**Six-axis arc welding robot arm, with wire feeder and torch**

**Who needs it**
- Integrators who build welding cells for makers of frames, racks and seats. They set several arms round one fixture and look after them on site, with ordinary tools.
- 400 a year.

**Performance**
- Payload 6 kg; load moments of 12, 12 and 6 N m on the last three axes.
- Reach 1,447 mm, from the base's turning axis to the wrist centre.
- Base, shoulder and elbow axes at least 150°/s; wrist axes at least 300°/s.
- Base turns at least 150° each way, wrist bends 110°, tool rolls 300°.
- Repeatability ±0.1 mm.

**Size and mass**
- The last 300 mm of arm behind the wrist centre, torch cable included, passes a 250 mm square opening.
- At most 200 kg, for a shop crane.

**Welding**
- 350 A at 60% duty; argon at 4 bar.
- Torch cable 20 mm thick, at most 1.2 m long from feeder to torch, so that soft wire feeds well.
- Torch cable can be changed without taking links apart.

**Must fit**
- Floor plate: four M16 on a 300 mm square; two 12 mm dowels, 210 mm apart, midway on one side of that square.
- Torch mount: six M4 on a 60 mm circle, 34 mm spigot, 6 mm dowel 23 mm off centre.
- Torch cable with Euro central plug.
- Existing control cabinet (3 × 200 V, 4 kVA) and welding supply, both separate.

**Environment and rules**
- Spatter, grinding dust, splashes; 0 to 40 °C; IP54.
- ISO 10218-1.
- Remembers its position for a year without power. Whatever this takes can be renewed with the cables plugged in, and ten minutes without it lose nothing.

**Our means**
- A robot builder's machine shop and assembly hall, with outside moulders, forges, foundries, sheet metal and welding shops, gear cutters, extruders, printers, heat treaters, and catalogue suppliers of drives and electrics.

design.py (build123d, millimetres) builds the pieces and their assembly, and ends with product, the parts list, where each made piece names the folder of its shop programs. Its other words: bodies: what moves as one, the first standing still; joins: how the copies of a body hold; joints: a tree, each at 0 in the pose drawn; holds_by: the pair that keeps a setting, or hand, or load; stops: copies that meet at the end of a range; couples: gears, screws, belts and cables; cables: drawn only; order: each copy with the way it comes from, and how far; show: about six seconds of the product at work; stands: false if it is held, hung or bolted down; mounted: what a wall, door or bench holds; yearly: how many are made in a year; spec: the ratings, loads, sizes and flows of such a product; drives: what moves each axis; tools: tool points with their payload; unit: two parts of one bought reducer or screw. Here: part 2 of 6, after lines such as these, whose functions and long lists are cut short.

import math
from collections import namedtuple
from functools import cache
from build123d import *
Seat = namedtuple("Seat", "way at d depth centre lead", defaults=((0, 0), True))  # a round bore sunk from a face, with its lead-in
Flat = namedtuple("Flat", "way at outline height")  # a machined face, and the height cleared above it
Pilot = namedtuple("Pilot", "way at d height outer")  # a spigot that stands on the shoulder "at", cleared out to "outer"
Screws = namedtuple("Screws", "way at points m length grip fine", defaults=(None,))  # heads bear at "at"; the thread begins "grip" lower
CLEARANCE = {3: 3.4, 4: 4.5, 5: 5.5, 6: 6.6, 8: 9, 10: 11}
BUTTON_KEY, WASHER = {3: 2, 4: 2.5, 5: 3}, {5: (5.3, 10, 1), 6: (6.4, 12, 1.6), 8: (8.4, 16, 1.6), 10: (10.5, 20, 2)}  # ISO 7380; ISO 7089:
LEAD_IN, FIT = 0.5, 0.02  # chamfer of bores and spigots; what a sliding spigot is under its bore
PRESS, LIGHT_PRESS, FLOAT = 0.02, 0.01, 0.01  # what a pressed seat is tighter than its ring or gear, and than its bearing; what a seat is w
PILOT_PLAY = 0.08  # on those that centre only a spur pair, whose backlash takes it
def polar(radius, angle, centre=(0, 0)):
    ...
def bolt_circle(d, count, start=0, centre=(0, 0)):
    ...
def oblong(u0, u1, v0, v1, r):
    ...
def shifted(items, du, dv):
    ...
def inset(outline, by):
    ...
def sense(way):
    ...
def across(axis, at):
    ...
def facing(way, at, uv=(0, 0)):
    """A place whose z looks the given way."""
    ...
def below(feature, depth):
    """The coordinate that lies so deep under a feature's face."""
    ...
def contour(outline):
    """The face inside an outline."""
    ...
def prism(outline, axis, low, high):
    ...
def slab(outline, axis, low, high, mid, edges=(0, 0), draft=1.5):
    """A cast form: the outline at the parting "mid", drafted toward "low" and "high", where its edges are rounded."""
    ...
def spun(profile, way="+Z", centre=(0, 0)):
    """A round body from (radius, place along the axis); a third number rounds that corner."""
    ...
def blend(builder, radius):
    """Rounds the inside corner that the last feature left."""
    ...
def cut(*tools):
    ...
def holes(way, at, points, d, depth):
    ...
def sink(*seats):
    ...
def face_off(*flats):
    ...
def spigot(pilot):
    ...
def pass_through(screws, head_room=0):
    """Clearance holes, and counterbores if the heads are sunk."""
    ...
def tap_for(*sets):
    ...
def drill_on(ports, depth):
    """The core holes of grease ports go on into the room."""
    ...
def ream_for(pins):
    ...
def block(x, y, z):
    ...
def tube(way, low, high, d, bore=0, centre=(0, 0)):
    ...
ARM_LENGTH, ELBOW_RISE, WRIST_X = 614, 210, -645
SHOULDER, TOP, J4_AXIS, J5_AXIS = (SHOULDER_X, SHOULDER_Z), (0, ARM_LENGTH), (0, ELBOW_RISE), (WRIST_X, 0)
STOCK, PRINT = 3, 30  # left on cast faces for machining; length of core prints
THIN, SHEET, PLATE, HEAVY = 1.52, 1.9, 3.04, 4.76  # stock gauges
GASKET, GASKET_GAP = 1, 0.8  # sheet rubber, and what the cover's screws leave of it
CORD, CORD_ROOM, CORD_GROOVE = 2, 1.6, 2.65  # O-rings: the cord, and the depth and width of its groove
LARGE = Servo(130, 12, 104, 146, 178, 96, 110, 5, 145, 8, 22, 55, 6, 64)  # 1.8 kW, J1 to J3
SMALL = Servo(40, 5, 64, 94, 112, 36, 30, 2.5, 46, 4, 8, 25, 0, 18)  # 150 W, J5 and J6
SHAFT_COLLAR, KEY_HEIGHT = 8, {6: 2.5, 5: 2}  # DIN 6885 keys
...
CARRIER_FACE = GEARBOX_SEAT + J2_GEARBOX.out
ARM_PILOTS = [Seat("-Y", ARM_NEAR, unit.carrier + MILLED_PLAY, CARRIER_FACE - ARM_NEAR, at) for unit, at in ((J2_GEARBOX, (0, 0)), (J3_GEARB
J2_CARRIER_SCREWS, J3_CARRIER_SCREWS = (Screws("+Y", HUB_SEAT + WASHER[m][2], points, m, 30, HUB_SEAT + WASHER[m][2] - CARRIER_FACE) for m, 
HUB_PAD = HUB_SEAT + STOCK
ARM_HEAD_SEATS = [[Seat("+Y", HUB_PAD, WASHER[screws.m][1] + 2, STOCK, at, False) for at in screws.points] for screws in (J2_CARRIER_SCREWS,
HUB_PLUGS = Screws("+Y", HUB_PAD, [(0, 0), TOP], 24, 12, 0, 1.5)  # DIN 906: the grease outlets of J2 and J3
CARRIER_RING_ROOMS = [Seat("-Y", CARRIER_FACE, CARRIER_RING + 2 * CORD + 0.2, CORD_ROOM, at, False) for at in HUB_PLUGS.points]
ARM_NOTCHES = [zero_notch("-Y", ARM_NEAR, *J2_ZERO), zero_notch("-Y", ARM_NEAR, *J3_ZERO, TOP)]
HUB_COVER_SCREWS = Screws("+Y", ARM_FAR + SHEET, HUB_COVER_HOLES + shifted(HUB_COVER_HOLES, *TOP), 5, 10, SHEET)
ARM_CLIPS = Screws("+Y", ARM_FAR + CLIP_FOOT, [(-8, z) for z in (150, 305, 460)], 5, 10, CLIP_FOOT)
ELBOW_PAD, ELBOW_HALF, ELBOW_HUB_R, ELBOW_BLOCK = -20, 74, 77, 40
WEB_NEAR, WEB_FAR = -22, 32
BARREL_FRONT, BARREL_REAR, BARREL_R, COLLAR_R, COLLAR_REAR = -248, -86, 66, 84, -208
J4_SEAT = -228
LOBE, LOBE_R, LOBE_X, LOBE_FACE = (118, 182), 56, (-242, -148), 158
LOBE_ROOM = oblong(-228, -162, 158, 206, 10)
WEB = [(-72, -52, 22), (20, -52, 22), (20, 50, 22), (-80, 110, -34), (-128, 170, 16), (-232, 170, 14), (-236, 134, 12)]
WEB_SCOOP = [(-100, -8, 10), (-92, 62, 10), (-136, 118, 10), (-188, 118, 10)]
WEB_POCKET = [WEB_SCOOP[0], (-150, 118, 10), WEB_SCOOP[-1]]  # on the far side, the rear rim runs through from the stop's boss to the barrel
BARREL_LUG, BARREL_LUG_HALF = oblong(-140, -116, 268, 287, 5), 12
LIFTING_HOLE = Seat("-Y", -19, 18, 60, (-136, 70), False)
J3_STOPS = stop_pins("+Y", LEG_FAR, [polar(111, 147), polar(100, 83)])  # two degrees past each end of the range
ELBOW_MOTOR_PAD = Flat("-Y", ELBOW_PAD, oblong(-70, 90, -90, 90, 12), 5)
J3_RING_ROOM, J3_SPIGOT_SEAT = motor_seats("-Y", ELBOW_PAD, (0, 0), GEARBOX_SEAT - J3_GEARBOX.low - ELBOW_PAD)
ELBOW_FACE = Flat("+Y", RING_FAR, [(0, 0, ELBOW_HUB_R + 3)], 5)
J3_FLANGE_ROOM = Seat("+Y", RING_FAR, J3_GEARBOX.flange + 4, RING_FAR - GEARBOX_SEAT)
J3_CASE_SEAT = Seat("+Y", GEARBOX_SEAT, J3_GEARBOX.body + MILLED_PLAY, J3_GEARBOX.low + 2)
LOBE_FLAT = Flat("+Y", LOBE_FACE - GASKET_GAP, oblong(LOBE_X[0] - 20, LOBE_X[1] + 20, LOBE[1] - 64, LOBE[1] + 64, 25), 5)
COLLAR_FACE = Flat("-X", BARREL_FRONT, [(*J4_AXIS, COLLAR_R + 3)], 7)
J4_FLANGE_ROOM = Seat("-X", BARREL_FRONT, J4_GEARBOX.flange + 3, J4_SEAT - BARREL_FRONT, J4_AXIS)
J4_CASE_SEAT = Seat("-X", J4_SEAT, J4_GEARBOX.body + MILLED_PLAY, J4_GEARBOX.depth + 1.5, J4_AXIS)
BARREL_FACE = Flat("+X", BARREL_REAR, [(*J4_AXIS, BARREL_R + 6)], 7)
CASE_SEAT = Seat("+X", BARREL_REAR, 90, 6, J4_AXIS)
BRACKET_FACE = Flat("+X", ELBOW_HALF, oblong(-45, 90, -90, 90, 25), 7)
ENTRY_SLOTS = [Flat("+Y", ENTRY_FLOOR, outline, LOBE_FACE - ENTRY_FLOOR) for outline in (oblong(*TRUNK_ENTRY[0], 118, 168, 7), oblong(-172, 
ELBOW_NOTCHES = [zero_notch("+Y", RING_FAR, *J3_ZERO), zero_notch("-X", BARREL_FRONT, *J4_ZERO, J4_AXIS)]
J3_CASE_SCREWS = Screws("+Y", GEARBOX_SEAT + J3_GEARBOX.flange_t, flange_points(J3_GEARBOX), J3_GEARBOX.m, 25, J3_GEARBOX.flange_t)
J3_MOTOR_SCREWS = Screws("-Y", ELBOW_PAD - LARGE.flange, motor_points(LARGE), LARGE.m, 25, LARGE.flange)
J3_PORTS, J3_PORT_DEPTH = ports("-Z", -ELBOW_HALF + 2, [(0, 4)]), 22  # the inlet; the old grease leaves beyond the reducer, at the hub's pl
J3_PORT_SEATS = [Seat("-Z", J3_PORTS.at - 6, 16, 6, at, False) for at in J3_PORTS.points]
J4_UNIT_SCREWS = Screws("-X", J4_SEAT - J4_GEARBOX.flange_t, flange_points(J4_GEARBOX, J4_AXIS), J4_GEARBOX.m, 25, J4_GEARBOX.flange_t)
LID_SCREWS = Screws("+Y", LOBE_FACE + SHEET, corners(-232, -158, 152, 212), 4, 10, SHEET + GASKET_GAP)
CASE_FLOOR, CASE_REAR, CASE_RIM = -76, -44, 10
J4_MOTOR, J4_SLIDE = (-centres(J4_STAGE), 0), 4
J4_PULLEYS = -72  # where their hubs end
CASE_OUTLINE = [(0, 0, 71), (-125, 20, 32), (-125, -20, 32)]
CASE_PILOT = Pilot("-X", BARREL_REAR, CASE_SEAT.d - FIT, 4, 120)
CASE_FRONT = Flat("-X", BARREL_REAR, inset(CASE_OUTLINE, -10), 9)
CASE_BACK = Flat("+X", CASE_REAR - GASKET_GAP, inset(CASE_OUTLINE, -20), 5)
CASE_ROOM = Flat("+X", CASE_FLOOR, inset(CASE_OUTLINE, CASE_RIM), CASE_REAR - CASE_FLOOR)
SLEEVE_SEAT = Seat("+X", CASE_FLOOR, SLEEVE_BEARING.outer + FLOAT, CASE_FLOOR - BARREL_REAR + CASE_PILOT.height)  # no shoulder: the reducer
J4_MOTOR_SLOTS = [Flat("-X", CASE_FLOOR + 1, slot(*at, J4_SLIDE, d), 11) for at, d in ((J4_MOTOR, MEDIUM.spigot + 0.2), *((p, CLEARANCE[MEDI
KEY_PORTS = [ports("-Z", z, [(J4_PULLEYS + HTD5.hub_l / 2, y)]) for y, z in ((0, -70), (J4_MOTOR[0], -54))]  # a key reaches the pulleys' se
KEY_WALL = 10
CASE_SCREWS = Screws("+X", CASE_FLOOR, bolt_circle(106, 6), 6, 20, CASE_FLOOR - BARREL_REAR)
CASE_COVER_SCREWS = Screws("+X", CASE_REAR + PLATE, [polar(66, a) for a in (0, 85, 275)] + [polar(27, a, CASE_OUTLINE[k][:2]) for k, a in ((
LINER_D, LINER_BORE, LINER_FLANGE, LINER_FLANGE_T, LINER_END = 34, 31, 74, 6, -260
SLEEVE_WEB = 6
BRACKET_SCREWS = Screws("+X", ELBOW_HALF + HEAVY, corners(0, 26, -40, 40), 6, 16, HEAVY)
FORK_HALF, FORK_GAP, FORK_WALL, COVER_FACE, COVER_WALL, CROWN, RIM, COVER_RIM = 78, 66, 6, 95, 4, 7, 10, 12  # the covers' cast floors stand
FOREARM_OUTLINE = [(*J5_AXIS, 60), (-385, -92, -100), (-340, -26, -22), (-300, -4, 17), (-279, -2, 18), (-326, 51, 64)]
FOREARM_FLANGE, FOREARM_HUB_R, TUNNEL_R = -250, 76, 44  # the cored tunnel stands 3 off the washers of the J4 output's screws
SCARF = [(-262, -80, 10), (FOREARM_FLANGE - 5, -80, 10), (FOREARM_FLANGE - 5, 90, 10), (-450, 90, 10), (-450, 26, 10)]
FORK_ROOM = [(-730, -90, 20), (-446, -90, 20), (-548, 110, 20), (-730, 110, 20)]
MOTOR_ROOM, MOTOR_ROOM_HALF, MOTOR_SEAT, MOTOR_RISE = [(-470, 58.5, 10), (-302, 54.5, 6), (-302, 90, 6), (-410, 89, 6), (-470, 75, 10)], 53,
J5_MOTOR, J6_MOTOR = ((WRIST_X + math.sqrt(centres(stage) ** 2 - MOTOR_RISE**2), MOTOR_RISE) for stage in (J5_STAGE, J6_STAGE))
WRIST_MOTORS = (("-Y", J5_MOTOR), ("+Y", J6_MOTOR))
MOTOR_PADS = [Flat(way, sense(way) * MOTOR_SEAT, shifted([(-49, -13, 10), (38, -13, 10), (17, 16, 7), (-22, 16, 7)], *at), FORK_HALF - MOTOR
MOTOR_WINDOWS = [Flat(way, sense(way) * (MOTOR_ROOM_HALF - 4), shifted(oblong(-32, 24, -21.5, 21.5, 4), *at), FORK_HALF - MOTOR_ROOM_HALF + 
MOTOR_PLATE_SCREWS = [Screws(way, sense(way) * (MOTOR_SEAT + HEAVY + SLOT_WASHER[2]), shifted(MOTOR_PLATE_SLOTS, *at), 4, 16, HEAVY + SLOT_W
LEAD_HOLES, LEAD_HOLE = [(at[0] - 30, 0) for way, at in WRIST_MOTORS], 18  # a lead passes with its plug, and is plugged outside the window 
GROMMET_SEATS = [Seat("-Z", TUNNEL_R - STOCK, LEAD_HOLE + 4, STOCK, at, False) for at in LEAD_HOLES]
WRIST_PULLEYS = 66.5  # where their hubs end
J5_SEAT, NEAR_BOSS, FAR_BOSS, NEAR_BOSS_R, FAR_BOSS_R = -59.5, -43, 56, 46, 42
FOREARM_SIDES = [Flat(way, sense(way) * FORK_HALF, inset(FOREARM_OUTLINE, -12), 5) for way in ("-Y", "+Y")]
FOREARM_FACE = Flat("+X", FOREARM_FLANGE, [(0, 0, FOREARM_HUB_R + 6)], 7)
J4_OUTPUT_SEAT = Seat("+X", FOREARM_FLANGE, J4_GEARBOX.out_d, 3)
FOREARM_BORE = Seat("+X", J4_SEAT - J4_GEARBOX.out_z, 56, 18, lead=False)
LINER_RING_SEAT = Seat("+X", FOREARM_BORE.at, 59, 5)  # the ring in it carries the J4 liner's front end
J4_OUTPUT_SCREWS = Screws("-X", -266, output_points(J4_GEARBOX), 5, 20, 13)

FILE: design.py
J4_HEAD_SEAT = Seat("-X", J4_OUTPUT_SCREWS.at + WASHER[5][2] - 5, J4_GEARBOX.out_pcd + WASHER[5][1] + 3, 5, lead=False)
J5_FLANGE_ROOM = Seat("-Y", -FORK_GAP - FORK_WALL, J5_GEARBOX.flange + 3, FORK_GAP + FORK_WALL + J5_SEAT, J5_AXIS)
J5_CASE_SEAT = Seat("-Y", J5_SEAT, J5_GEARBOX.body, NEAR_BOSS - J5_SEAT, J5_AXIS)
WRIST_BEARING_LOW = 58
WRIST_BEARING_SEAT = Seat("+Y", FORK_GAP + FORK_WALL, WRIST_BEARING.outer + FLOAT, FORK_GAP + FORK_WALL - FAR_BOSS, J5_AXIS)  # no shoulder: the reducer places the wrist, and this bearing floats
FOREARM_NOTCHES = [zero_notch("+X", FOREARM_FLANGE, *J4_ZERO), zero_notch("+Y", FORK_HALF, *J5_ZERO, J5_AXIS, FORK_HALF - FORK_GAP + 1)]
J5_UNIT_SCREWS = Screws("-Y", J5_SEAT - J5_GEARBOX.flange_t, flange_points(J5_GEARBOX, J5_AXIS), J5_GEARBOX.m, 12, J5_GEARBOX.flange_t)
COVER_POST, POST_R = (-565, 46), 6
COVER_HOLES = [(-699, -5), (-600, -43), (-508, -17), (-403, 12.5), (-292, -14.5), (-268, 51), (-335, 108), (-469, 85), (-639, 56), COVER_POST]
COVER_SCREWS = [Screws(way, sense(way) * (FORK_HALF + 10), COVER_HOLES, 4, 16, 10) for way in ("-Y", "+Y")]
COVER_GROOVES, GROOVE_DEPTH = [[(x, z, 2.5), (x + 14, z + 24, 2.5)] for x, z in ((-543, 12), (-525, 15), (-507, 18))], 1.2
COVER_DIMPLE, DIMPLE_D = (-670, -18), 7

# ---------------------------------------------------------------- wrist, in the frame of J5
WRIST_R, WRIST_REAR, WRIST_FRONT, HOUSING_FRONT = 61, -48, -72, -109.5
J5_OUTPUT, CHEEK_INSIDE, BLOCK_INSIDE, BLOCK_FACE = J5_SEAT + J5_GEARBOX.out_z, -27, 19, 52
J6_SEAT, GEAR_ROOM_FLOOR, J6_GEAR_WIDTH = -101, -55, 8
J6_INPUT, J6_OUTPUT = J6_SEAT + J6_GEARBOX.in_z, J6_SEAT - J6_GEARBOX.out_z
LAY_Y, MITRE_BACK, MITRE_BORE, LAY_BEARINGS = J6_MODULE * (LAY_TEETH + J6_GEAR_TEETH) / 2, 17, 6, (21, 44)
MITRE_PIN, MITRE_PIN_LENGTH, MITRE_PIN_AT = 2, 10, 14.5  # ISO 8752, across each mitre gear's hub
CHEEK, WRIST_BLOCK = [(0, 0, 34), (-52, 28, 6), (-52, -28, 6)], [(0, 0, 32), (-52, 16, 6), (-52, -16, 6)]
HOUSING_BORE = 117
WRIST_PILOT = Pilot("-X", WRIST_FRONT + 3, HOUSING_BORE - PILOT_PLAY, 3, 2 * WRIST_R + 8)
GEAR_ROOM = Flat("-X", GEAR_ROOM_FLOOR, [(0, 0, 28), (LAY_Y, 0, 16)], GEAR_ROOM_FLOOR - WRIST_FRONT)
WRIST_RING = [(0, 0, 48), (LAY_Y, 0, 19)]  # the middle of the O-ring that closes this room against the J6 housing
WRIST_PORTS = [(ports("+Z", 28, [(-2, 40)]), 20), (ports("+Z", 58, [(-61, -12)]), 36)]  # with their depths: grease goes in at the mitre pair and out at the spur pair
WRIST_PORT_SEATS = [Seat("+Z", port.at + 5, 10, 5, port.points[0], False) for port, _ in WRIST_PORTS]
WRIST_NOTCH = zero_notch("+Y", WRIST_R, *J5_ZERO, depth=5)
LAY_SEAT = Seat("-X", GEAR_ROOM_FLOOR, LAY_BEARING.outer + FLOAT, -GEAR_ROOM_FLOOR - LAY_BEARINGS[0], (LAY_Y, 0))  # the outer rings slide in; its floor and the spacer's screw place them
GREASE_FLUTES, FLUTE_D, FLUTE_DEPTH = [polar(LAY_BEARING.outer / 2, a, LAY_SEAT.centre) for a in (144, 216)], 6, 42  # they lead the grease past those bearings, from the mitre pair to the spur pair
MITRE_ROOM = Seat("-X", -LAY_BEARINGS[0], 22.5, LAY_BEARINGS[0], (LAY_Y, 0), False)
WRIST_SEAL_SEAT = Seat("-X", GEAR_ROOM_FLOOR, WRIST_SEAL.outer, WRIST_SEAL.width)
CABLE_HOLE = Seat("-X", below(WRIST_SEAL_SEAT, WRIST_SEAL.width), WRIST_SEAL.bore + 0.2, 3.5, lead=False)  # carries the J6 liner's rear end
J6_LINER_D, J6_LINER_BORE, J6_LINER_HEAD = WRIST_SEAL.bore, 25, (32, 2)
FLANGE_RING, FLANGE_GROOVE = 27, 0  # the O-ring that seals the liner in the tool flange, and where its groove begins
BELL_FACE, BELL_R, BELL_WEB = -41, 6, oblong(-30, 24, -22, 22, 3)  # as J5 bends, the torch cable bows out from its guide's nose and lies on this bell mouth: radius 65 at 130 degrees
BELL_ROOM = Seat("+X", CHEEK[0][2], J6_LINER_BORE + 2 * BELL_R + 2, CHEEK[0][2] - BELL_FACE, lead=False)
BELL_THROAT = Seat("-X", below(CABLE_HOLE, CABLE_HOLE.depth), J6_LINER_BORE, 11, lead=False)
CHEEK_FACE = Flat("-Y", J5_OUTPUT - 2.5, [(0, 0, NEAR_BOSS_R + 4.5)], WRIST_R + J5_OUTPUT)  # its wall is cut across the back of the disc, 3.5 clear of the fork's cast boss
J5_OUTPUT_SEAT = Seat("-Y", CHEEK_FACE.at, J5_GEARBOX.out_d, 2.5)
BLOCK_FLAT = Flat("+Y", BLOCK_FACE, [(0, 0, NEAR_BOSS_R + 1)], 6)
QUILL_RING, QUILL_CORD = 24, 1.5  # the O-ring under the quill
QUILL_RING_ROOM = Seat("+Y", BLOCK_FACE, QUILL_RING + 4, 0.8 * QUILL_CORD, lead=False)
QUILL_SEAT = Seat("+Y", below(QUILL_RING_ROOM, QUILL_RING_ROOM.depth), QUILL_RING, BLOCK_FACE - BLOCK_INSIDE)
BORING_HOLE, BORE_CAP = Seat("-Y", J5_OUTPUT, QUILL_SEAT.d + 2, 14, lead=False), (20, 24)  # it is bored through the cheek, in line with the J5 output's seat, and a cap closes its inner end
CHEEK_INNER_FACE = Flat("+X", -31, oblong(CHEEK_INSIDE, CHEEK_INSIDE + 24, -48, 48, 10), 68)
J5_OUTPUT_SCREWS = Screws("+Y", CHEEK_INSIDE + WASHER[5][2], output_points(J5_GEARBOX), 5, 18, CHEEK_INSIDE + WASHER[5][2] - J5_OUTPUT)
DRIVER_HOLE = 7  # through the far block, for the driver of those screws
QUILL_SCREWS = Screws("+Y", BLOCK_FACE + 8, bolt_circle(36, 3), 4, 16, 8)
SPACER_GROOVE = (25, 4)  # diameter and width; the set screw's point stands in it
SPACER_SCREW = Screws("+Z", SPACER_GROOVE[0] / 2 + 10, [(-(sum(LAY_BEARINGS) + LAY_BEARING.width) / 2, LAY_Y)], 4, 10, 0)
SPACER_SCREW_SEAT = Seat("+Z", SPACER_SCREW.at + 6, 8, 6, SPACER_SCREW.points[0], False)
HOUSING_SCREWS = Screws("-X", WRIST_FRONT - 24, bolt_circle(107, 6, 30), 4, 35, 24)  # sunk under the reducer's flange
J6_COVER_AT, J6_COVER_LENGTH, J6_COVER_WEB = J6_SEAT - J6_GEARBOX.flange_t, 11, 5
J6_UNIT_SCREWS = Screws("-X", J6_COVER_AT - J6_COVER_WEB, flange_points(J6_GEARBOX), J6_GEARBOX.m, 25, J6_GEARBOX.flange_t + J6_COVER_WEB)
J6_GEAR_SCREWS = Screws("+X", J6_INPUT + J6_GEAR_WIDTH, bolt_circle(J6_GEARBOX.in_pcd, 6), 3, 12, J6_GEAR_WIDTH)

# flange and torch
FLANGE_D, FLANGE_THICK, INSULATOR_THICK, TOOL_PCD, TOOL_PILOT, DOWEL_D = J6_GEARBOX.out_d, 10, 12, 60, 34, 6  # hollow flange: six M4 and a 6 mm dowel
INSULATOR_D, TOOL_BORE, TOOL_PILOT_DEPTH, DOWEL_LENGTH = 72, 26, 3, 12
FLANGE_FACE = J6_OUTPUT - FLANGE_THICK
SENSOR_SEAT, SENSOR_LENGTH, SENSOR_D = FLANGE_FACE - INSULATOR_THICK, 60, 70
FLANGE_SCREWS = Screws("-X", J6_OUTPUT - 5, output_points(J6_GEARBOX), 4, 10, 5)
INSULATOR_SCREWS = Screws("-X", FLANGE_FACE - 6, bolt_circle(TOOL_PCD, 6, 30), 4, 12, 6)
SENSOR_SCREWS = Screws("-X", SENSOR_SEAT - 4, [polar(28, a) for a in (60, 120, 240, 300)], 4, 12, 4)
SENSOR_INSERTS = Screws("-X", SENSOR_SEAT, SENSOR_SCREWS.points, 8, 8, 0)  # steel, in the insulator; they end 4 short of the flange
DOWEL_AT, SENSOR_DOWEL_AT = (23, 0), (-28, 0)  # one clocks the insulator on the flange, the other the sensor on the insulator
FLANGE_NOTCH, J6_COVER_NOTCH = zero_notch("+Z", FLANGE_THICK, *J6_ZERO), zero_notch("+Z", J6_COVER_LENGTH, *J6_ZERO, depth=1.5)
NECK_BEND, NECK_ANGLE, NECK_RADIUS, NECK_TIP = -399, 50, 45, 132

# ---------------------------------------------------------------- where the units and round pieces stand, each in its link's frame
J1_UNIT, J2_UNIT, J3_UNIT = facing("-Z", J1_SEAT), facing("+Y", GEARBOX_SEAT, SHOULDER), facing("+Y", GEARBOX_SEAT)
J4_UNIT, J5_UNIT, J6_UNIT = facing("-X", J4_SEAT), facing("+Y", J5_SEAT, J5_AXIS), facing("-X", J6_SEAT)
J1_SERVO = facing("+Z", TURRET_TOP, J1_MOTOR) * Rot(0, 0, J1_BEARING + 90)
J2_SERVO, J3_SERVO = facing("-Y", J2_MOTOR_FACE, SHOULDER), facing("-Y", ELBOW_PAD)
J4_SERVO = facing("-X", BARREL_REAR, J4_MOTOR) * Rot(0, 0, -90)
J5_SERVO, J6_SERVO = facing("+Y", -MOTOR_SEAT, J5_MOTOR) * Rot(0, 0, 180), facing("-Y", MOTOR_SEAT, J6_MOTOR) * Rot(0, 0, 180)
TUBE_PLACE, J1_GEAR_PLACE = Pos(0, 0, DECK_LOW), Pos(0, 0, J1_GEAR_LOW) * Rot(0, 0, J1_BEARING)
PINION_LENGTH = TURRET_TOP - SHAFT_COLLAR - J1_GEAR_LOW + 1
PINION_PLACE = J1_SERVO * Pos(0, 0, -SHAFT_COLLAR - PINION_LENGTH)
SLEEVE_PLACE, LINER_PLACE = facing("+X", J4_SEAT + J4_GEARBOX.in_z), facing("+X", CASE_REAR + PLATE)
HOUSING_PLACE, J6_GEAR_PLACE, FLANGE_PLACE = facing("-X", WRIST_FRONT), facing("+X", J6_INPUT) * Rot(0, 0, 180 / J6_GEAR_TEETH), facing("-X", J6_OUTPUT)
J6_COVER_PLACE = facing("-X", J6_COVER_AT)
INSULATOR_PLACE, SENSOR_PLACE, TORCH_PLACE = facing("-X", FLANGE_FACE), facing("-X", SENSOR_SEAT), facing("-X", SENSOR_SEAT - SENSOR_LENGTH)
QUILL_PLACE, DRIVE_PLACE, LAY_PLACE = facing("+Y", BLOCK_FACE), facing("+Y", LAY_Y) * Rot(0, 0, 180 / MITRE_TEETH), facing("-X", 0, (LAY_Y, 0))
MOTOR_PLATE_PLACES = [facing("+Y", y, at) for y, at in ((-MOTOR_SEAT - HEAVY, J5_MOTOR), (MOTOR_SEAT, J6_MOTOR))]
BOARD_PLACE = facing("-X", BOX_X - STANDOFF, BOARD_AT)
J4_PULLEY_PLACES = [facing("+X", J4_PULLEYS, at) * Rot(0, 0, -90) for at in (J4_MOTOR, (0, 0))]  # motor's, then driven; set screws down
J5_PULLEY_PLACES = [facing("-Y", -WRIST_PULLEYS, at) for at in (J5_MOTOR, J5_AXIS)]
J6_PULLEY_PLACES = [facing("+Y", WRIST_PULLEYS, at) for at in (J6_MOTOR, J5_AXIS)]
DRIVE_PULLEY_PLACE = DRIVE_PLACE * Pos(0, 0, WRIST_PULLEYS - LAY_Y)
PINION_WASHER_D, PINION_WASHER_RIM, PINION_WASHER_SPIGOT = 32, 3, (LARGE.shaft - 0.2, 2)  # its spigot stands in the pinion's bore, 1 short of the shaft's end
PINION_SCREW = Screws("-Z", J1_GEAR_LOW - 1 - PINION_WASHER_RIM, [J1_MOTOR], 6, 20, PINION_WASHER_RIM + 3)
INPUT_GEAR_D, INPUT_GEAR_WEB, INPUT_GEAR_END = 36, 6, 24
J2_INPUT_SCREW, J3_INPUT_SCREW = (Screws("+Y", face + LARGE.shaft_l + 1 + INPUT_GEAR_WEB, [at], 6, 20, INPUT_GEAR_WEB + 1) for face, at in ((J2_MOTOR_FACE, SHOULDER), (ELBOW_PAD, (0, 0))))
J5_MOTOR_SCREWS, J6_MOTOR_SCREWS = (Screws(way, -sense(way) * (MOTOR_SEAT - SMALL.flange), motor_points(SMALL, at), SMALL.m, 10, SMALL.flange) for way, at in (("+Y", J5_MOTOR), ("-Y", J6_MOTOR)))


# ================================================================ castings: the form that the pattern has, its cores, and the machined piece
@cache
def base_casting():
    inner = DRUM_R - DRUM_WALL
    with BuildPart() as outer:
        add(slab([(0, 0, DRUM_R)], "Z", 0, DRUM_TOP + STOCK, 0, draft=1))
        add(slab(NECK, "Z", 0, NECK_TOP, 0, (0, 12), 1))
        blend(outer, 8)
        add(slab(NECK, "Z", -STOCK, 0, 0, draft=1))
        add(slab(FOOT_OUTLINE, "Z", -STOCK, FOOT_THICK, 0, (0, 3), 2))
        root, toe = DRUM_R - 1, FOOT_THICK - 0.3
        cove = spun([(root - 2, toe - 1), (root + 2 * DRUM_BLEND, toe - 1), (root + 2 * DRUM_BLEND, toe), (root, toe, DRUM_BLEND), (root, toe + 2 * DRUM_BLEND), (root - 2, toe + 2 * DRUM_BLEND)])
        add(cove & slab(inset(FOOT_OUTLINE, 4), "Z", FOOT_THICK - 2, DRUM_TOP, FOOT_THICK - 2, draft=2))
        cut(spun([(0, DECK_TOP + STOCK), (84, DECK_TOP + STOCK, 4), (90, DECK_TOP - 3, 4), (inner - 4.5, DECK_TOP - 3, 6), (inner - 2.5, DRUM_TOP + 10), (0, DRUM_TOP + 10)]))
        add(slab(STOP_POST, "Z", DECK_TOP - 6, STOP_SEAT.at, DECK_TOP - 6, draft=1))
    with BuildPart() as core:
        add(spun([(0, -PRINT), (inner - 1, -PRINT), (inner, 0), (inner - 2, DECK_LOW + 1, 8), (80, DECK_LOW + 1, 4), (74, DECK_LOW - STOCK, 4), (27, DECK_LOW - STOCK, 3), (25, DECK_TOP + PRINT), (0, DECK_TOP + PRINT)]))
        add(slab(NECK_ROOM, "Z", -PRINT, NECK_TOP - DRUM_WALL, 0, (0, 5), 1))
        add(slab(oblong(100, 180, -66, 66, 8), "Z", -PRINT, DECK_LOW - 6, 0, (0, 6)))
        add(prism(NECK_WINDOW, "X", 170, NECK_X + PRINT))
        cut(*[slab(pad, "Z", LOOP_PAD_FACE - STOCK, DECK_LOW + 2, DECK_LOW + 2, draft=5) for pad in LOOP_PADS])  # leaves the clips' pads
    return outer.part, core.part


def make_base():
    outer, core = base_casting()
    with BuildPart() as base:
        add(outer)
        cut(core)
        face_off(BASE_SOLE, BASE_RIM, BASE_NECK, BASE_NOTCH, *LOOP_FLATS)
        sink(CARRIER_SEAT, DECK_UNDERSIDE, TUBE_SEAT, STOP_SEAT, PORT_RING_ROOM, *ANCHOR_SEATS)
        holes("-Z", 0, ANCHORS, ANCHOR_HOLE, FOOT_THICK)
        holes("+Z", DECK_TOP, DRAINS, DRAIN_HOLE, DECK_TOP - DECK_LOW)
        pass_through(J1_CARRIER_SCREWS)
        tap_for(TUBE_SCREWS, BOX_SCREWS, FRAME_SCREWS, LOOP_CLIPS, BASE_EARTH, J1_GREASE)
        drill_on(J1_GREASE, DECK_TOP - DECK_LOW)
        ream_for(BASE_DOWELS)
        ream_for(J1_STOP)
    return base.part


@cache
def connector_box_casting():
    rim, floor = BOX_X + STOCK, NECK_X + BOX_FLOOR
    with BuildPart() as core:
        add(slab(BOX_ROOM, "X", floor, rim + PRINT, rim, (4, 0), 1))
        add(slab(inset(NECK_WINDOW, -1), "X", NECK_X - PRINT, floor, floor, draft=3))
    return slab(BOX_OUTLINE, "X", NECK_X - STOCK, rim, rim, (9, 0), 1), core.part


def make_connector_box():
    outer, core = connector_box_casting()
    with BuildPart() as box:
        add(outer)
        cut(core)
        face_off(BOX_FRONT, BOX_REAR)
        pass_through(BOX_SCREWS)
        pass_through(FRAME_SCREWS)
        pass_through(BASE_EARTH)
        tap_for(PANEL_SCREWS)
    return box.part


@cache
def turret_casting():
    with BuildPart() as gear_case:
        add(slab(GEAR_CASE, "Z", DISC_TOP - 6, TURRET_TOP + 10, DISC_TOP - 6, draft=8))
        add(slab(oblong(-200, 200, DISC_TOP - 5, TURRET_TOP + STOCK + 2, 10), "Y", -170, 170, 0, draft=1), mode=Mode.INTERSECT)
    with BuildPart() as disc:
        add(spun([(0, J1_SEAT - 10), (SKIRT_R, J1_SEAT - 10), (SKIRT_R + 2, DISC_LOW - STOCK - 2, 5), (DISC_R, DISC_LOW - STOCK), (DISC_R, DISC_TOP, 5), (0, DISC_TOP + 8)]))
        add(slab(oblong(-200, 200, J1_SEAT - STOCK - 2, 260, 10), "Y", -170, 170, 0, draft=1), mode=Mode.INTERSECT)
    with BuildPart() as outer:
        add(slab(LEG, "Y", LEG_NEAR, LEG_FAR, 0, (6, 6)))
        cut(slab(LEG_SCOOP, "Y", -5, LEG_NEAR - 1, LEG_NEAR - 1, (5, 0), 18), slab(LEG_POCKET, "Y", LEG_FAR + 1, 6, LEG_FAR + 1, (0, 4), 2))
        add(slab([(*SHOULDER, RING_R)], "Y", RING_NEAR, RING_FAR + STOCK, 0, (5, 0), 1))
        add([slab(EYE_LUG, "Y", -6, LEG_FAR, 0, (0, 3)), slab(STOP_RIB, "Y", 0, LEG_FAR, 0)])
        add([disc.part, gear_case.part])
        add([slab(REAR_LUG, "Y", -REAR_LUG_HALF, REAR_LUG_HALF, 0, (5, 5)), slab(J1_DOG, "Y", -J1_DOG_HALF, J1_DOG_HALF, 0, (3, 3))])
        cut(slab(LUG_POCKET, "Y", REAR_LUG_HALF + 1, 1, REAR_LUG_HALF + 1, (0, 4), 2))
        bore, room, spigot_r = J2_CASE_SEAT.d / 2 - STOCK, J2_FLANGE_ROOM.d / 2 - STOCK, LARGE.spigot / 2 - STOCK
        floor = below(J2_CASE_SEAT, J2_CASE_SEAT.depth) + STOCK
        cut(spun([(0, RING_NEAR - 1), (RING_RECESS_R + 2, RING_NEAR - 1), (RING_RECESS_R, J2_MOTOR_FACE - STOCK, 3), (spigot_r, J2_MOTOR_FACE - STOCK), (spigot_r - 0.5, 0), (spigot_r, floor),
                  (bore - 1, floor, 4), (bore, GEARBOX_SEAT + STOCK), (room - 1, GEARBOX_SEAT + STOCK, 4), (room, RING_FAR + 5), (0, RING_FAR + 5)], "Y", SHOULDER))
    with BuildPart() as core:
        neck, step = J1_GEARBOX.body / 2 - STOCK, below(J1_CASE_SEAT, J1_CASE_SEAT.depth) - 2
        add(slab(inset(GEAR_CASE, 8), "Z", DISC_TOP + 3, ROOF_LOW, DISC_TOP + 3, (0, 2), 8))
        add(spun([(0, J1_SEAT - PRINT), (neck - 1, J1_SEAT - PRINT), (neck, step), (SKIRT_R - 8, step, 3), (SKIRT_R - 7, DISC_LOW - 6), (SKIRT_R - 2, DISC_LOW), (SKIRT_R - 1, DISC_LOW + 5),
                  (DISC_R - 14, DISC_LOW + 8, 5), (DISC_R - 14, DISC_TOP - 6), (DISC_R - 26, DISC_TOP + 8), (0, DISC_TOP + 8)]))
        cut(spun([(0, J1_SEAL_SEAT.at), (47, J1_SEAL_SEAT.at, 2), (52, ROOF_LOW + 1), (0, ROOF_LOW + 1)]))  # leaves the boss for the seal
        cut(*[spun([(0, ROOF_LOW - 14), (9, ROOF_LOW - 14, 3), (13, ROOF_LOW + 1), (0, ROOF_LOW + 1)], "Z", at) for at in J1_MOTOR_SCREWS.points + STAND_SCREWS.points + TURRET_CLIP.points])  # and those for screws
        add(spun([(0, DISC_TOP), (29, DISC_TOP), (28, TURRET_TOP + PRINT), (0, TURRET_TOP + PRINT)]))
    return outer.part, core.part, slab(LEG_WINDOW, "Y", -4, 46, 0, (0, 5), 1)

def make_turret():
    outer, *cores = turret_casting()
    with BuildPart() as turret:
        add(outer)
        cut(*cores)
        face_off(TURRET_SOLE, J1_MOTOR_PAD, STAND_PAD, CLIP_PAD, RING_FACE, EYE_FACE, *TURRET_NOTCHES)
        cut(tube("Z", DISC_LOW - 8, DISC_LOW, TURRET_RIM.outer, TURRET_RIM.d))  # clears the drum's rim
        sink(J1_CASE_SEAT, J1_SEAL_SEAT, J1_TUBE_HOLE, J1_RING_ROOM, J1_SPIGOT_SEAT, J1_FILL_SEAT)
        sink(J2_FLANGE_ROOM, J2_CASE_SEAT, J2_MOTOR_PAD, J2_RING_ROOM, J2_SPIGOT_SEAT, EYE_BORE)
        tap_for(J1_CASE_SCREWS, J1_MOTOR_SCREWS, J1_FILL, STAND_SCREWS, TURRET_CLIP, J2_CASE_SCREWS, J2_MOTOR_SCREWS, J2_PORTS)
        drill_on(J2_PORTS, J2_WALL)
        ream_for(J2_STOPS)
    return turret.part


@cache
def lower_arm_casting():
    with BuildPart() as outer:
        add(slab(ARM_OUTLINE, "Y", ARM_NEAR, ARM_FAR, ARM_PARTING, (8, 12), 2))
        for dog in ARM_DOGS:
            add(slab(dog, "Y", ARM_DOG_FACE, ARM_NEAR + 5, ARM_NEAR + 5, (3, 0), 3))
            blend(outer, 2)
    with BuildPart() as core:
        add(slab(inset(ARM_OUTLINE, ARM_WALL), "Y", ARM_NEAR + ARM_WALL, ARM_FAR - ARM_WALL, ARM_PARTING, (4, 7), 2))
        for pilot in ARM_PILOTS:
            r = pilot.d / 2
            cut(spun([(0, ARM_NEAR), (r + 16, ARM_NEAR), (r + 3, HUB_PAD, 4), (0, HUB_PAD)], "Y", pilot.centre))  # leaves the pad that the carrier bolts to
            add(spun([(0, ARM_FAR - 12), (HUB_OPENING / 2, ARM_FAR - 12), (HUB_OPENING / 2 - 1, ARM_FAR + PRINT), (0, ARM_FAR + PRINT)], "Y", pilot.centre))
    return outer.part, core.part


def make_lower_arm():
    outer, core = lower_arm_casting()
    with BuildPart() as arm:
        add(outer)
        cut(core)
        sink(*ARM_PILOTS, *CARRIER_RING_ROOMS, *ARM_HEAD_SEATS[0], *ARM_HEAD_SEATS[1])
        face_off(*ARM_NOTCHES)
        tap_through(HUB_PLUGS, HUB_PAD - CARRIER_FACE)
        pass_through(J2_CARRIER_SCREWS)
        pass_through(J3_CARRIER_SCREWS)
        tap_for(HUB_COVER_SCREWS, ARM_CLIPS)
    return arm.part


@cache
def elbow_casting():
    with BuildPart() as barrel:
        add(spun([(0, BARREL_FRONT - 8), (COLLAR_R, BARREL_FRONT - 8), (COLLAR_R, COLLAR_REAR, 8), (BARREL_R, COLLAR_REAR + 16, 12), (BARREL_R, BARREL_REAR + 8), (0, BARREL_REAR + 8)], "X", J4_AXIS))
        add(slab(oblong(BARREL_FRONT - STOCK - 2, BARREL_REAR + STOCK + 2, 80, 330, 10), "Y", -100, 100, 0, draft=1), mode=Mode.INTERSECT)
    with BuildPart() as lobe:
        add(prism([(0, ELBOW_RISE - 15, 71), (*LOBE, LOBE_R)], "X", LOBE_X[0] - 20, LOBE_X[1] + 20))
        add(slab(oblong(LOBE_X[0] - 2, LOBE_X[1] + 2, 80, 330, 10), "Y", 0, LOBE_FACE + STOCK, 0, draft=1), mode=Mode.INTERSECT)
        cut(slab(LOBE_ROOM, "Y", 92, LOBE_FACE + 5, LOBE_FACE + 5, (5, 0), 1.5))
    with BuildPart() as outer:
        add(slab(WEB, "Y", WEB_NEAR, WEB_FAR, 0, (10, 10), 2))
        cut(slab(WEB_SCOOP, "Y", -8, WEB_NEAR - 1, WEB_NEAR - 1, (4, 0), 18), slab(WEB_POCKET, "Y", 6, WEB_FAR + 1, WEB_FAR + 1, (4, 0), 3))
        add(barrel.part)
        blend(outer, 8)
        add(slab([(*LIFTING_HOLE.centre, 18)], "Y", LIFTING_HOLE.at, 20, 0, (3, 3), 6))
        add(slab(oblong(-ELBOW_HALF, ELBOW_HALF + STOCK + 1, -ELBOW_HALF, ELBOW_HALF, 22), "Y", ELBOW_PAD - STOCK, ELBOW_BLOCK, 0, (0, 6)))
        add(slab([(0, 0, ELBOW_HUB_R)], "Y", 0, RING_FAR + STOCK, 0, draft=1))
        for at, root in zip(J3_STOPS.points, ((-60, 34), (10, 62))):
            add(slab([(*at, STOP_BOSS), (*root, 18)], "Y", -6, J3_STOPS.at, 0, (3, 2)))
        add([lobe.part, slab(BARREL_LUG, "Y", -BARREL_LUG_HALF, BARREL_LUG_HALF, 0, (3, 3), 3)])
        bore, room = J3_CASE_SEAT.d / 2 - STOCK, J3_FLANGE_ROOM.d / 2 - STOCK
        cut(spun([(0, ELBOW_PAD - 5), (bore - 1, ELBOW_PAD - 5), (bore - 1.7, 0), (bore, GEARBOX_SEAT + STOCK), (room - 1, GEARBOX_SEAT + STOCK, 4), (room, RING_FAR + 5), (0, RING_FAR + 5)], "Y"))
    seat, room, rear = J4_CASE_SEAT.d / 2 - STOCK, J4_FLANGE_ROOM.d / 2 - STOCK, CASE_SEAT.d / 2 - STOCK
    core = spun([(0, BARREL_FRONT - PRINT), (room, BARREL_FRONT - PRINT), (room, J4_SEAT - STOCK, 4), (seat, J4_SEAT - STOCK - 1), (seat, -190), (BARREL_R - 8, -180), (BARREL_R - 8, BARREL_REAR - 36, 6),
                 (rear, BARREL_REAR - 22, 6), (rear, BARREL_REAR + PRINT), (0, BARREL_REAR + PRINT)], "X", J4_AXIS)
    return outer.part, core


def make_elbow_housing():
    outer, core = elbow_casting()
    with BuildPart() as elbow:
        add(outer)
        cut(core)
        face_off(ELBOW_MOTOR_PAD, ELBOW_FACE, LOBE_FLAT, COLLAR_FACE, BARREL_FACE, BRACKET_FACE, *ENTRY_SLOTS, *ELBOW_NOTCHES)
        sink(J3_RING_ROOM, J3_SPIGOT_SEAT, J3_FLANGE_ROOM, J3_CASE_SEAT, J4_FLANGE_ROOM, J4_CASE_SEAT, CASE_SEAT, LIFTING_HOLE, *J3_PORT_SEATS)
        tap_for(J3_CASE_SCREWS, J3_MOTOR_SCREWS, J3_PORTS, J4_UNIT_SCREWS, LID_SCREWS, BRACKET_SCREWS)
        tap_for(CASE_SCREWS._replace(points=shifted(CASE_SCREWS.points, *J4_AXIS)))
        drill_on(J3_PORTS, J3_PORT_DEPTH)
        ream_for(J3_STOPS)
    return elbow.part


@cache
def belt_case_casting():
    rim = CASE_REAR + STOCK
    with BuildPart() as case:
        add(slab(CASE_OUTLINE, "X", BARREL_REAR - STOCK, rim, rim, (10, 0)))
        add(slab([(0, 0, CASE_PILOT.d / 2 + STOCK)], "X", BARREL_REAR - CASE_PILOT.height - STOCK, BARREL_REAR, BARREL_REAR, draft=3))
    with BuildPart() as core:
        add(slab(inset(CASE_OUTLINE, CASE_RIM + 1.5), "X", CASE_FLOOR + STOCK, rim + PRINT, rim, (4, 0)))
        add(slab([(0, 0, SLEEVE_BEARING.outer / 2 - STOCK)], "X", BARREL_REAR - PRINT, CASE_FLOOR + 5, CASE_FLOOR + 5, draft=2))
    return case.part, core.part


def make_belt_case():
    outer, core = belt_case_casting()
    with BuildPart() as case:
        add(outer)
        cut(core)
        spigot(CASE_PILOT)
        cut(prism(CASE_FRONT.outline, "X", BARREL_REAR - CASE_FRONT.height, BARREL_REAR) - tube("X", -100, -80, CASE_PILOT.outer - 10))
        face_off(CASE_BACK, CASE_ROOM, *J4_MOTOR_SLOTS)
        sink(SLEEVE_SEAT)
        for port in KEY_PORTS:
            holes("-Z", port.at - STOCK, port.points, port.m, KEY_WALL + 2 * STOCK)
        pass_through(CASE_SCREWS)
        tap_for(CASE_COVER_SCREWS)
    return case.part


@cache
def forearm_casting():
    side, wall = FORK_HALF + STOCK, FORK_GAP + FORK_WALL
    with BuildPart() as hub:
        add(spun([(0, FOREARM_FLANGE + 8), (FOREARM_HUB_R, FOREARM_FLANGE + 8), (FOREARM_HUB_R, -268, 10), (62, -305, 40), (58, -460), (0, -460)], "X"))
        add(slab(SCARF, "Y", -90, 90, 0, draft=1), mode=Mode.INTERSECT)
    with BuildPart() as outer:
        loft([across("Y", y) * contour(inset(FOREARM_OUTLINE, -swell)) for y, swell in ((-side, 0), (0, CROWN), (side, 0))])
        add(hub.part)
        blend(outer, 6)
        for way in (-1, 1):  # the rooms of the belts, deeper where the motors sit
            room, mouth = inset(FOREARM_OUTLINE, RIM), way * (side + 1)
            cut(slab(room, "Y", way * wall, mouth, mouth, (3, 0), 2))
            cut(slab(inset(room, 0.5), "Y", way * (MOTOR_SEAT + STOCK), mouth, mouth, (3, 0), 2) & slab(oblong(-450, -200, -100, 200, 10), "Y", way * MOTOR_SEAT, mouth, mouth, draft=20))
            add(slab([(*COVER_POST, POST_R)], "Y", way * (wall - 2), way * side, way * (wall - 2), draft=3))
    with BuildPart() as core:
        add(slab(FORK_ROOM, "Y", -FORK_GAP, FORK_GAP, 0, (14, 14), 1))
        for boss, r, way in ((NEAR_BOSS, NEAR_BOSS_R, -1), (FAR_BOSS, FAR_BOSS_R, 1)):
            cut(spun([(0, boss), (r, boss, 3), (r + 1.5, way * wall), (0, way * wall)], "Y", J5_AXIS))
        add(spun([(0, -side - 20), (26, -side - 20), (28, 0), (26, side + 20), (0, side + 20)], "Y", J5_AXIS))
        add(spun([(0, FOREARM_FLANGE + PRINT), (26, FOREARM_FLANGE + PRINT), (26, J4_OUTPUT_SCREWS.at - STOCK), (TUNNEL_R, J4_OUTPUT_SCREWS.at - STOCK, 2), (TUNNEL_R, -540), (0, -540)], "X"))
        add(slab([(-540, 0, TUNNEL_R - 1), (-338, 0, TUNNEL_R - 1)], "Z", -100, 0, 0, draft=1))  # the passage is open below
    with BuildPart() as motor_core:
        add(slab(MOTOR_ROOM, "Y", -MOTOR_ROOM_HALF, MOTOR_ROOM_HALF, 0, (3, 3), 0.5))
        for way, at in WRIST_MOTORS:
            add(slab(shifted(oblong(-29, 21, -18.5, 18.5, 6), *at), "Y", sense(way) * 40, sense(way) * (side + 20), sense(way) * 40, draft=1))
    return outer.part, core.part, motor_core.part


def make_forearm():
    outer, *cores = forearm_casting()
    with BuildPart() as forearm:
        add(outer)
        cut(*cores)
        face_off(FOREARM_FACE, *FOREARM_SIDES, *MOTOR_PADS, *MOTOR_WINDOWS, *FOREARM_NOTCHES)
        sink(J4_OUTPUT_SEAT, FOREARM_BORE, LINER_RING_SEAT, J4_HEAD_SEAT, J5_FLANGE_ROOM, J5_CASE_SEAT, WRIST_BEARING_SEAT, *GROMMET_SEATS)
        holes("-Z", TUNNEL_R - 2, LEAD_HOLES, LEAD_HOLE, 9)
        pass_through(J4_OUTPUT_SCREWS)
        tap_for(J5_UNIT_SCREWS, *COVER_SCREWS, *MOTOR_PLATE_SCREWS)
    return forearm.part


@cache
def cover_casting(side):
    rim, floor = side * (FORK_HALF - STOCK), side * (COVER_FACE - COVER_WALL)
    with BuildPart() as core:
        add(slab(inset(FOREARM_OUTLINE, COVER_RIM), "Y", rim - side * PRINT, floor, rim, (0, 4), 3))
        cut(slab([(*COVER_POST, 8)], "Y", rim, floor + side, floor + side, draft=3))  # leaves the post
    return slab(FOREARM_OUTLINE, "Y", rim, side * COVER_FACE, rim, (0, 7), 3), core.part


def cover_cuts(side):
    way = "-Y" if side < 0 else "+Y"
    rim = Flat("+Y" if side < 0 else "-Y", side * (FORK_HALF + GASKET_GAP), inset(FOREARM_OUTLINE, -12), 5)
    grooves = [Flat(way, side * (COVER_FACE - GROOVE_DEPTH), groove, GROOVE_DEPTH) for groove in COVER_GROOVES]
    return rim, grooves, Seat(way, side * COVER_FACE, DIMPLE_D, GROOVE_DEPTH, COVER_DIMPLE, False), COVER_SCREWS[side > 0]


def side_cover(side):
    rim, grooves, dimple, screws = cover_cuts(side)
    outer, core = cover_casting(side)
    with BuildPart() as cover:
        add(outer)
        cut(core)
        face_off(rim, *grooves)
        sink(dimple)
        pass_through(screws, COVER_FACE - abs(screws.at))
    return cover.part


def make_near_cover():
    return side_cover(-1)


def make_far_cover():
    return side_cover(1)


@cache
def wrist_casting():
    def drafted(form, x, y):
        return form & slab(oblong(*x, *y, 3), "Z", -70, 70, 0, draft=1)

    with BuildPart() as body:
        add(drafted(tube("X", -90, -40, 2 * WRIST_R), (WRIST_FRONT - STOCK - 1, WRIST_REAR), (-80, 80)))
        add(drafted(prism(CHEEK, "Y", -50, -15), (-70, 50), (CHEEK_FACE.at - STOCK - 0.5, CHEEK_INSIDE + 2.5)))
        add(drafted(prism(WRIST_BLOCK, "Y", 10, 60), (-70, 50), (BLOCK_INSIDE, BLOCK_FACE + STOCK + 0.5)))
        add(drafted(prism(BELL_WEB, "X", -60, -30), (-56, BELL_FACE + STOCK), (-40, 40)))
    return body.part


def make_wrist_body():
    with BuildPart() as body:
        add(wrist_casting())
        spigot(WRIST_PILOT)
        face_off(GEAR_ROOM, CHEEK_FACE, BLOCK_FLAT, CHEEK_INNER_FACE, WRIST_NOTCH)
        cut(prism(inset(WRIST_RING, -CORD_GROOVE / 2), "X", WRIST_FRONT, WRIST_FRONT + CORD_ROOM) - prism(inset(WRIST_RING, CORD_GROOVE / 2), "X", WRIST_FRONT, WRIST_FRONT + CORD_ROOM))
        holes("-X", GEAR_ROOM_FLOOR, GREASE_FLUTES, FLUTE_D, FLUTE_DEPTH)
        sink(LAY_SEAT, MITRE_ROOM, WRIST_SEAL_SEAT, CABLE_HOLE, BELL_THROAT, BELL_ROOM, J5_OUTPUT_SEAT, BORING_HOLE, QUILL_RING_ROOM, QUILL_SEAT, SPACER_SCREW_SEAT, *WRIST_PORT_SEATS)
        fillet(body.edges().filter_by(GeomType.CIRCLE).filter_by_position(Axis.X, BELL_FACE - 0.1, BELL_FACE + 0.1).sort_by(SortBy.RADIUS)[0], BELL_R)
        holes("+Y", BLOCK_FACE, J5_OUTPUT_SCREWS.points, DRIVER_HOLE, BLOCK_FACE - BLOCK_INSIDE + 2)
        pass_through(J5_OUTPUT_SCREWS)
        tap_for(HOUSING_SCREWS, QUILL_SCREWS, SPACER_SCREW)
        for port, depth in WRIST_PORTS:
            tap_for(port)
            drill_on(port, depth)
    return body.part


# ================================================================ gears and turned pieces
def involute(teeth, module, backlash):
    """A flank, from root to tip, as (radius, degrees from the middle of the tooth)."""
    pitch, pressure = module * teeth / 2, math.radians(20)
    base, root, tip = pitch * math.cos(pressure), pitch - 1.25 * module, pitch + module
    half = (math.pi * module / 2 - backlash) / (2 * pitch) + math.tan(pressure) - pressure
    start = max(base, root + 0.3 * module)
    flank = []
    for k in range(5):
        r = start + (tip - start) * (k / 4) ** 1.5
        roll = math.acos(base / r)
        flank.append((r, math.degrees(half - math.tan(roll) + roll)))
    return [(root, flank[0][1] + math.degrees(0.25 * module / root))] + flank


def spur(teeth, module, backlash, low, high):
    """Teeth of 20 degrees, the first on +x."""
    flank, edges = involute(teeth, module, backlash), []
    for k in range(teeth):
        at, step = 360 * k / teeth, 360 / teeth
        rise, fall = [polar(r, at - a) for r, a in flank], [polar(r, at + a) for r, a in flank]
        edges += [Edge.make_line(*side[:2]) for side in (rise, fall)] + [Edge.make_spline([Vector(p) for p in side[1:]]) for side in (rise, fall)]
        edges.append(Edge.make_three_point_arc(rise[-1], polar(flank[-1][0], at), fall[-1]))
        edges.append(Edge.make_three_point_arc(fall[0], polar(flank[0][0], at + step / 2), polar(flank[0][0], at + step - flank[0][1])))
    return Solid.extrude(Pos(0, 0, low) * Face(Wire(edges)), (0, 0, high - low))


def hob_teeth(teeth, module, backlash, low, high):
    cut(tube("Z", low, high, module * (teeth + 4)) - spur(teeth, module, backlash, low - 1, high + 1))


def keyway_depth(servo):
    return servo.shaft / 2 + KEY_HEIGHT[servo.key] + 0.3  # DIN 6885, from the axis


def keyway(servo, low, high):
    cut(block((0, keyway_depth(servo)), (-servo.key / 2, servo.key / 2), (low, high)))


def bored_down(screws, top):
    """Clearance holes with their counterbores from the face at "top"."""
    pass_through(screws, abs(top - screws.at))


def tap_through(screws, depth):
    holes(screws.way, below(screws, screws.grip), screws.points, screws.m, depth)


# sections of the round pieces, anticlockwise as (radius, z); all are inside the robot
FINE_EDGE = 0.3  # the chamfer of the small ones
TUBE_END, TUBE_SEAT_R = TUBE_TOP - DECK_LOW, TUBE_BUSH_SEAT[0] / 2
TUBE_SECTION = [(TUBE_SEAT_R, -TUBE_FLANGE_T), (TUBE_FLANGE / 2, -TUBE_FLANGE_T), (TUBE_FLANGE / 2, 0), ((J1_GEARBOX.bore - 2 * FIT) / 2, 0), ((J1_GEARBOX.bore - 2 * FIT) / 2, TUBE_COLLAR),
                (TUBE_D / 2, TUBE_COLLAR), (TUBE_D / 2, TUBE_END), (TUBE_SEAT_R, TUBE_END), (TUBE_SEAT_R, TUBE_END - TUBE_BUSH_SEAT[1]), (TUBE_BORE / 2, TUBE_END - TUBE_BUSH_SEAT[1] - 1),
                (TUBE_BORE / 2, TUBE_BUSH_SEAT[1] + 1 - TUBE_FLANGE_T), (TUBE_SEAT_R, TUBE_BUSH_SEAT[1] - TUBE_FLANGE_T)]
TUBE_BUSH_LENGTH, TUBE_BUSH_STEM, TUBE_BUSH_LAND = (TUBE_END + TUBE_FLANGE_T) / 2 - 1, TUBE_BORE - 0.6, TUBE_BUSH_SEAT[0] + TUBE_BUSH_PRESS
TUBE_BUSH_SECTION = [(TUBE_BUSH_BORE / 2, -TUBE_BUSH_LENGTH), (TUBE_BUSH_STEM / 2, -TUBE_BUSH_LENGTH), (TUBE_BUSH_STEM / 2, -TUBE_BUSH_SEAT[1]), (TUBE_BUSH_LAND / 2, 3 - TUBE_BUSH_SEAT[1]),
                     (TUBE_BUSH_LAND / 2, -BEAD_NECK[1] - BEAD_CREST - BEAD_RAMP), (BEAD_D / 2, -BEAD_NECK[1] - BEAD_CREST), (BEAD_D / 2, 0),
                     (TUBE_BUSH_HEAD[0] / 2, 0), (TUBE_BUSH_HEAD[0] / 2, TUBE_BUSH_HEAD[1]), (TUBE_BUSH_BORE / 2, TUBE_BUSH_HEAD[1], TUBE_BUSH_HEAD[1])]
TUBE_GROOVE_D = J1_GEARBOX.bore - 2 * CORD_ROOM
BEAD_LIP = BEAD_NECK[1] - BEAD_PLAY

BEAD_GROOVES_AT = (BEAD_LIP - TUBE_FLANGE_T, TUBE_END - BEAD_LIP - BEAD_GROOVE[1])
PINION_TIP, PINION_FACE, PINION_HUB = J1_MODULE * (J1_PINION_TEETH + 2), J1_GEAR_WIDTH + 2, 36
PINION_SECTION = [(LARGE.shaft / 2, 0), (PINION_TIP / 2, 0), (PINION_TIP / 2, PINION_FACE), (PINION_HUB / 2, PINION_FACE, 1), (PINION_HUB / 2, PINION_LENGTH), (LARGE.shaft / 2, PINION_LENGTH)]
PINION_WASHER_SECTION = [(CLEARANCE[PINION_SCREW.m] / 2, -PINION_WASHER_RIM), (PINION_WASHER_D / 2, -PINION_WASHER_RIM), (PINION_WASHER_D / 2, 0), (PINION_WASHER_SPIGOT[0] / 2, 0),
                         (PINION_WASHER_SPIGOT[0] / 2, PINION_WASHER_SPIGOT[1]), (CLEARANCE[PINION_SCREW.m] / 2, PINION_WASHER_SPIGOT[1])]
J1_GEAR_TIP, J1_GEAR_PILOT, J1_GEAR_WEB, J1_GEAR_DISH = J1_MODULE * (J1_GEAR_TEETH + 2), J1_SLEEVE_TOP - J1_GEAR_LOW, J1_GEAR_SCREWS.at - J1_GEAR_LOW, 138
J1_GEAR_SECTION = [(J1_SLEEVE_BORE / 2, J1_GEAR_PILOT), (J1_SLEEVE_D / 2, J1_GEAR_PILOT), (J1_SLEEVE_D / 2, 0), (J1_GEAR_TIP / 2, 0), (J1_GEAR_TIP / 2, J1_GEAR_WIDTH),
                   (J1_GEAR_DISH / 2, J1_GEAR_WIDTH), (J1_GEAR_DISH / 2, J1_GEAR_WEB, 2), (J1_SLEEVE_BORE / 2, J1_GEAR_WEB)]
SLEEVE_D, SLEEVE_BORE, SLEEVE_PILOT = 64, 54, 3
SLEEVE_SHOULDER, SLEEVE_END = (x - J4_SEAT - J4_GEARBOX.in_z for x in (BARREL_REAR, J4_PULLEYS + HTD5.hub_l + 2 * HTD5.rim + HTD5.face))
SLEEVE_SECTION = [(J4_GEARBOX.bore / 2, 0), (J4_GEARBOX.in_d / 2, 0), (J4_GEARBOX.in_d / 2, -SLEEVE_PILOT), (SLEEVE_D / 2, -SLEEVE_PILOT), (SLEEVE_D / 2, SLEEVE_SHOULDER), ((SLEEVE_BEARING.bore + LIGHT_PRESS) / 2, SLEEVE_SHOULDER),
                  ((SLEEVE_BEARING.bore + LIGHT_PRESS) / 2, SLEEVE_SHOULDER + SLEEVE_BEARING.width), ((SLEEVE_BEARING.bore - FIT) / 2, SLEEVE_SHOULDER + SLEEVE_BEARING.width + 2),
                  ((SLEEVE_BEARING.bore - FIT) / 2, SLEEVE_END), (SLEEVE_BORE / 2, SLEEVE_END), (SLEEVE_BORE / 2, SLEEVE_WEB), (J4_GEARBOX.bore / 2, SLEEVE_WEB)]
LINER_LENGTH = CASE_REAR + PLATE - LINER_END
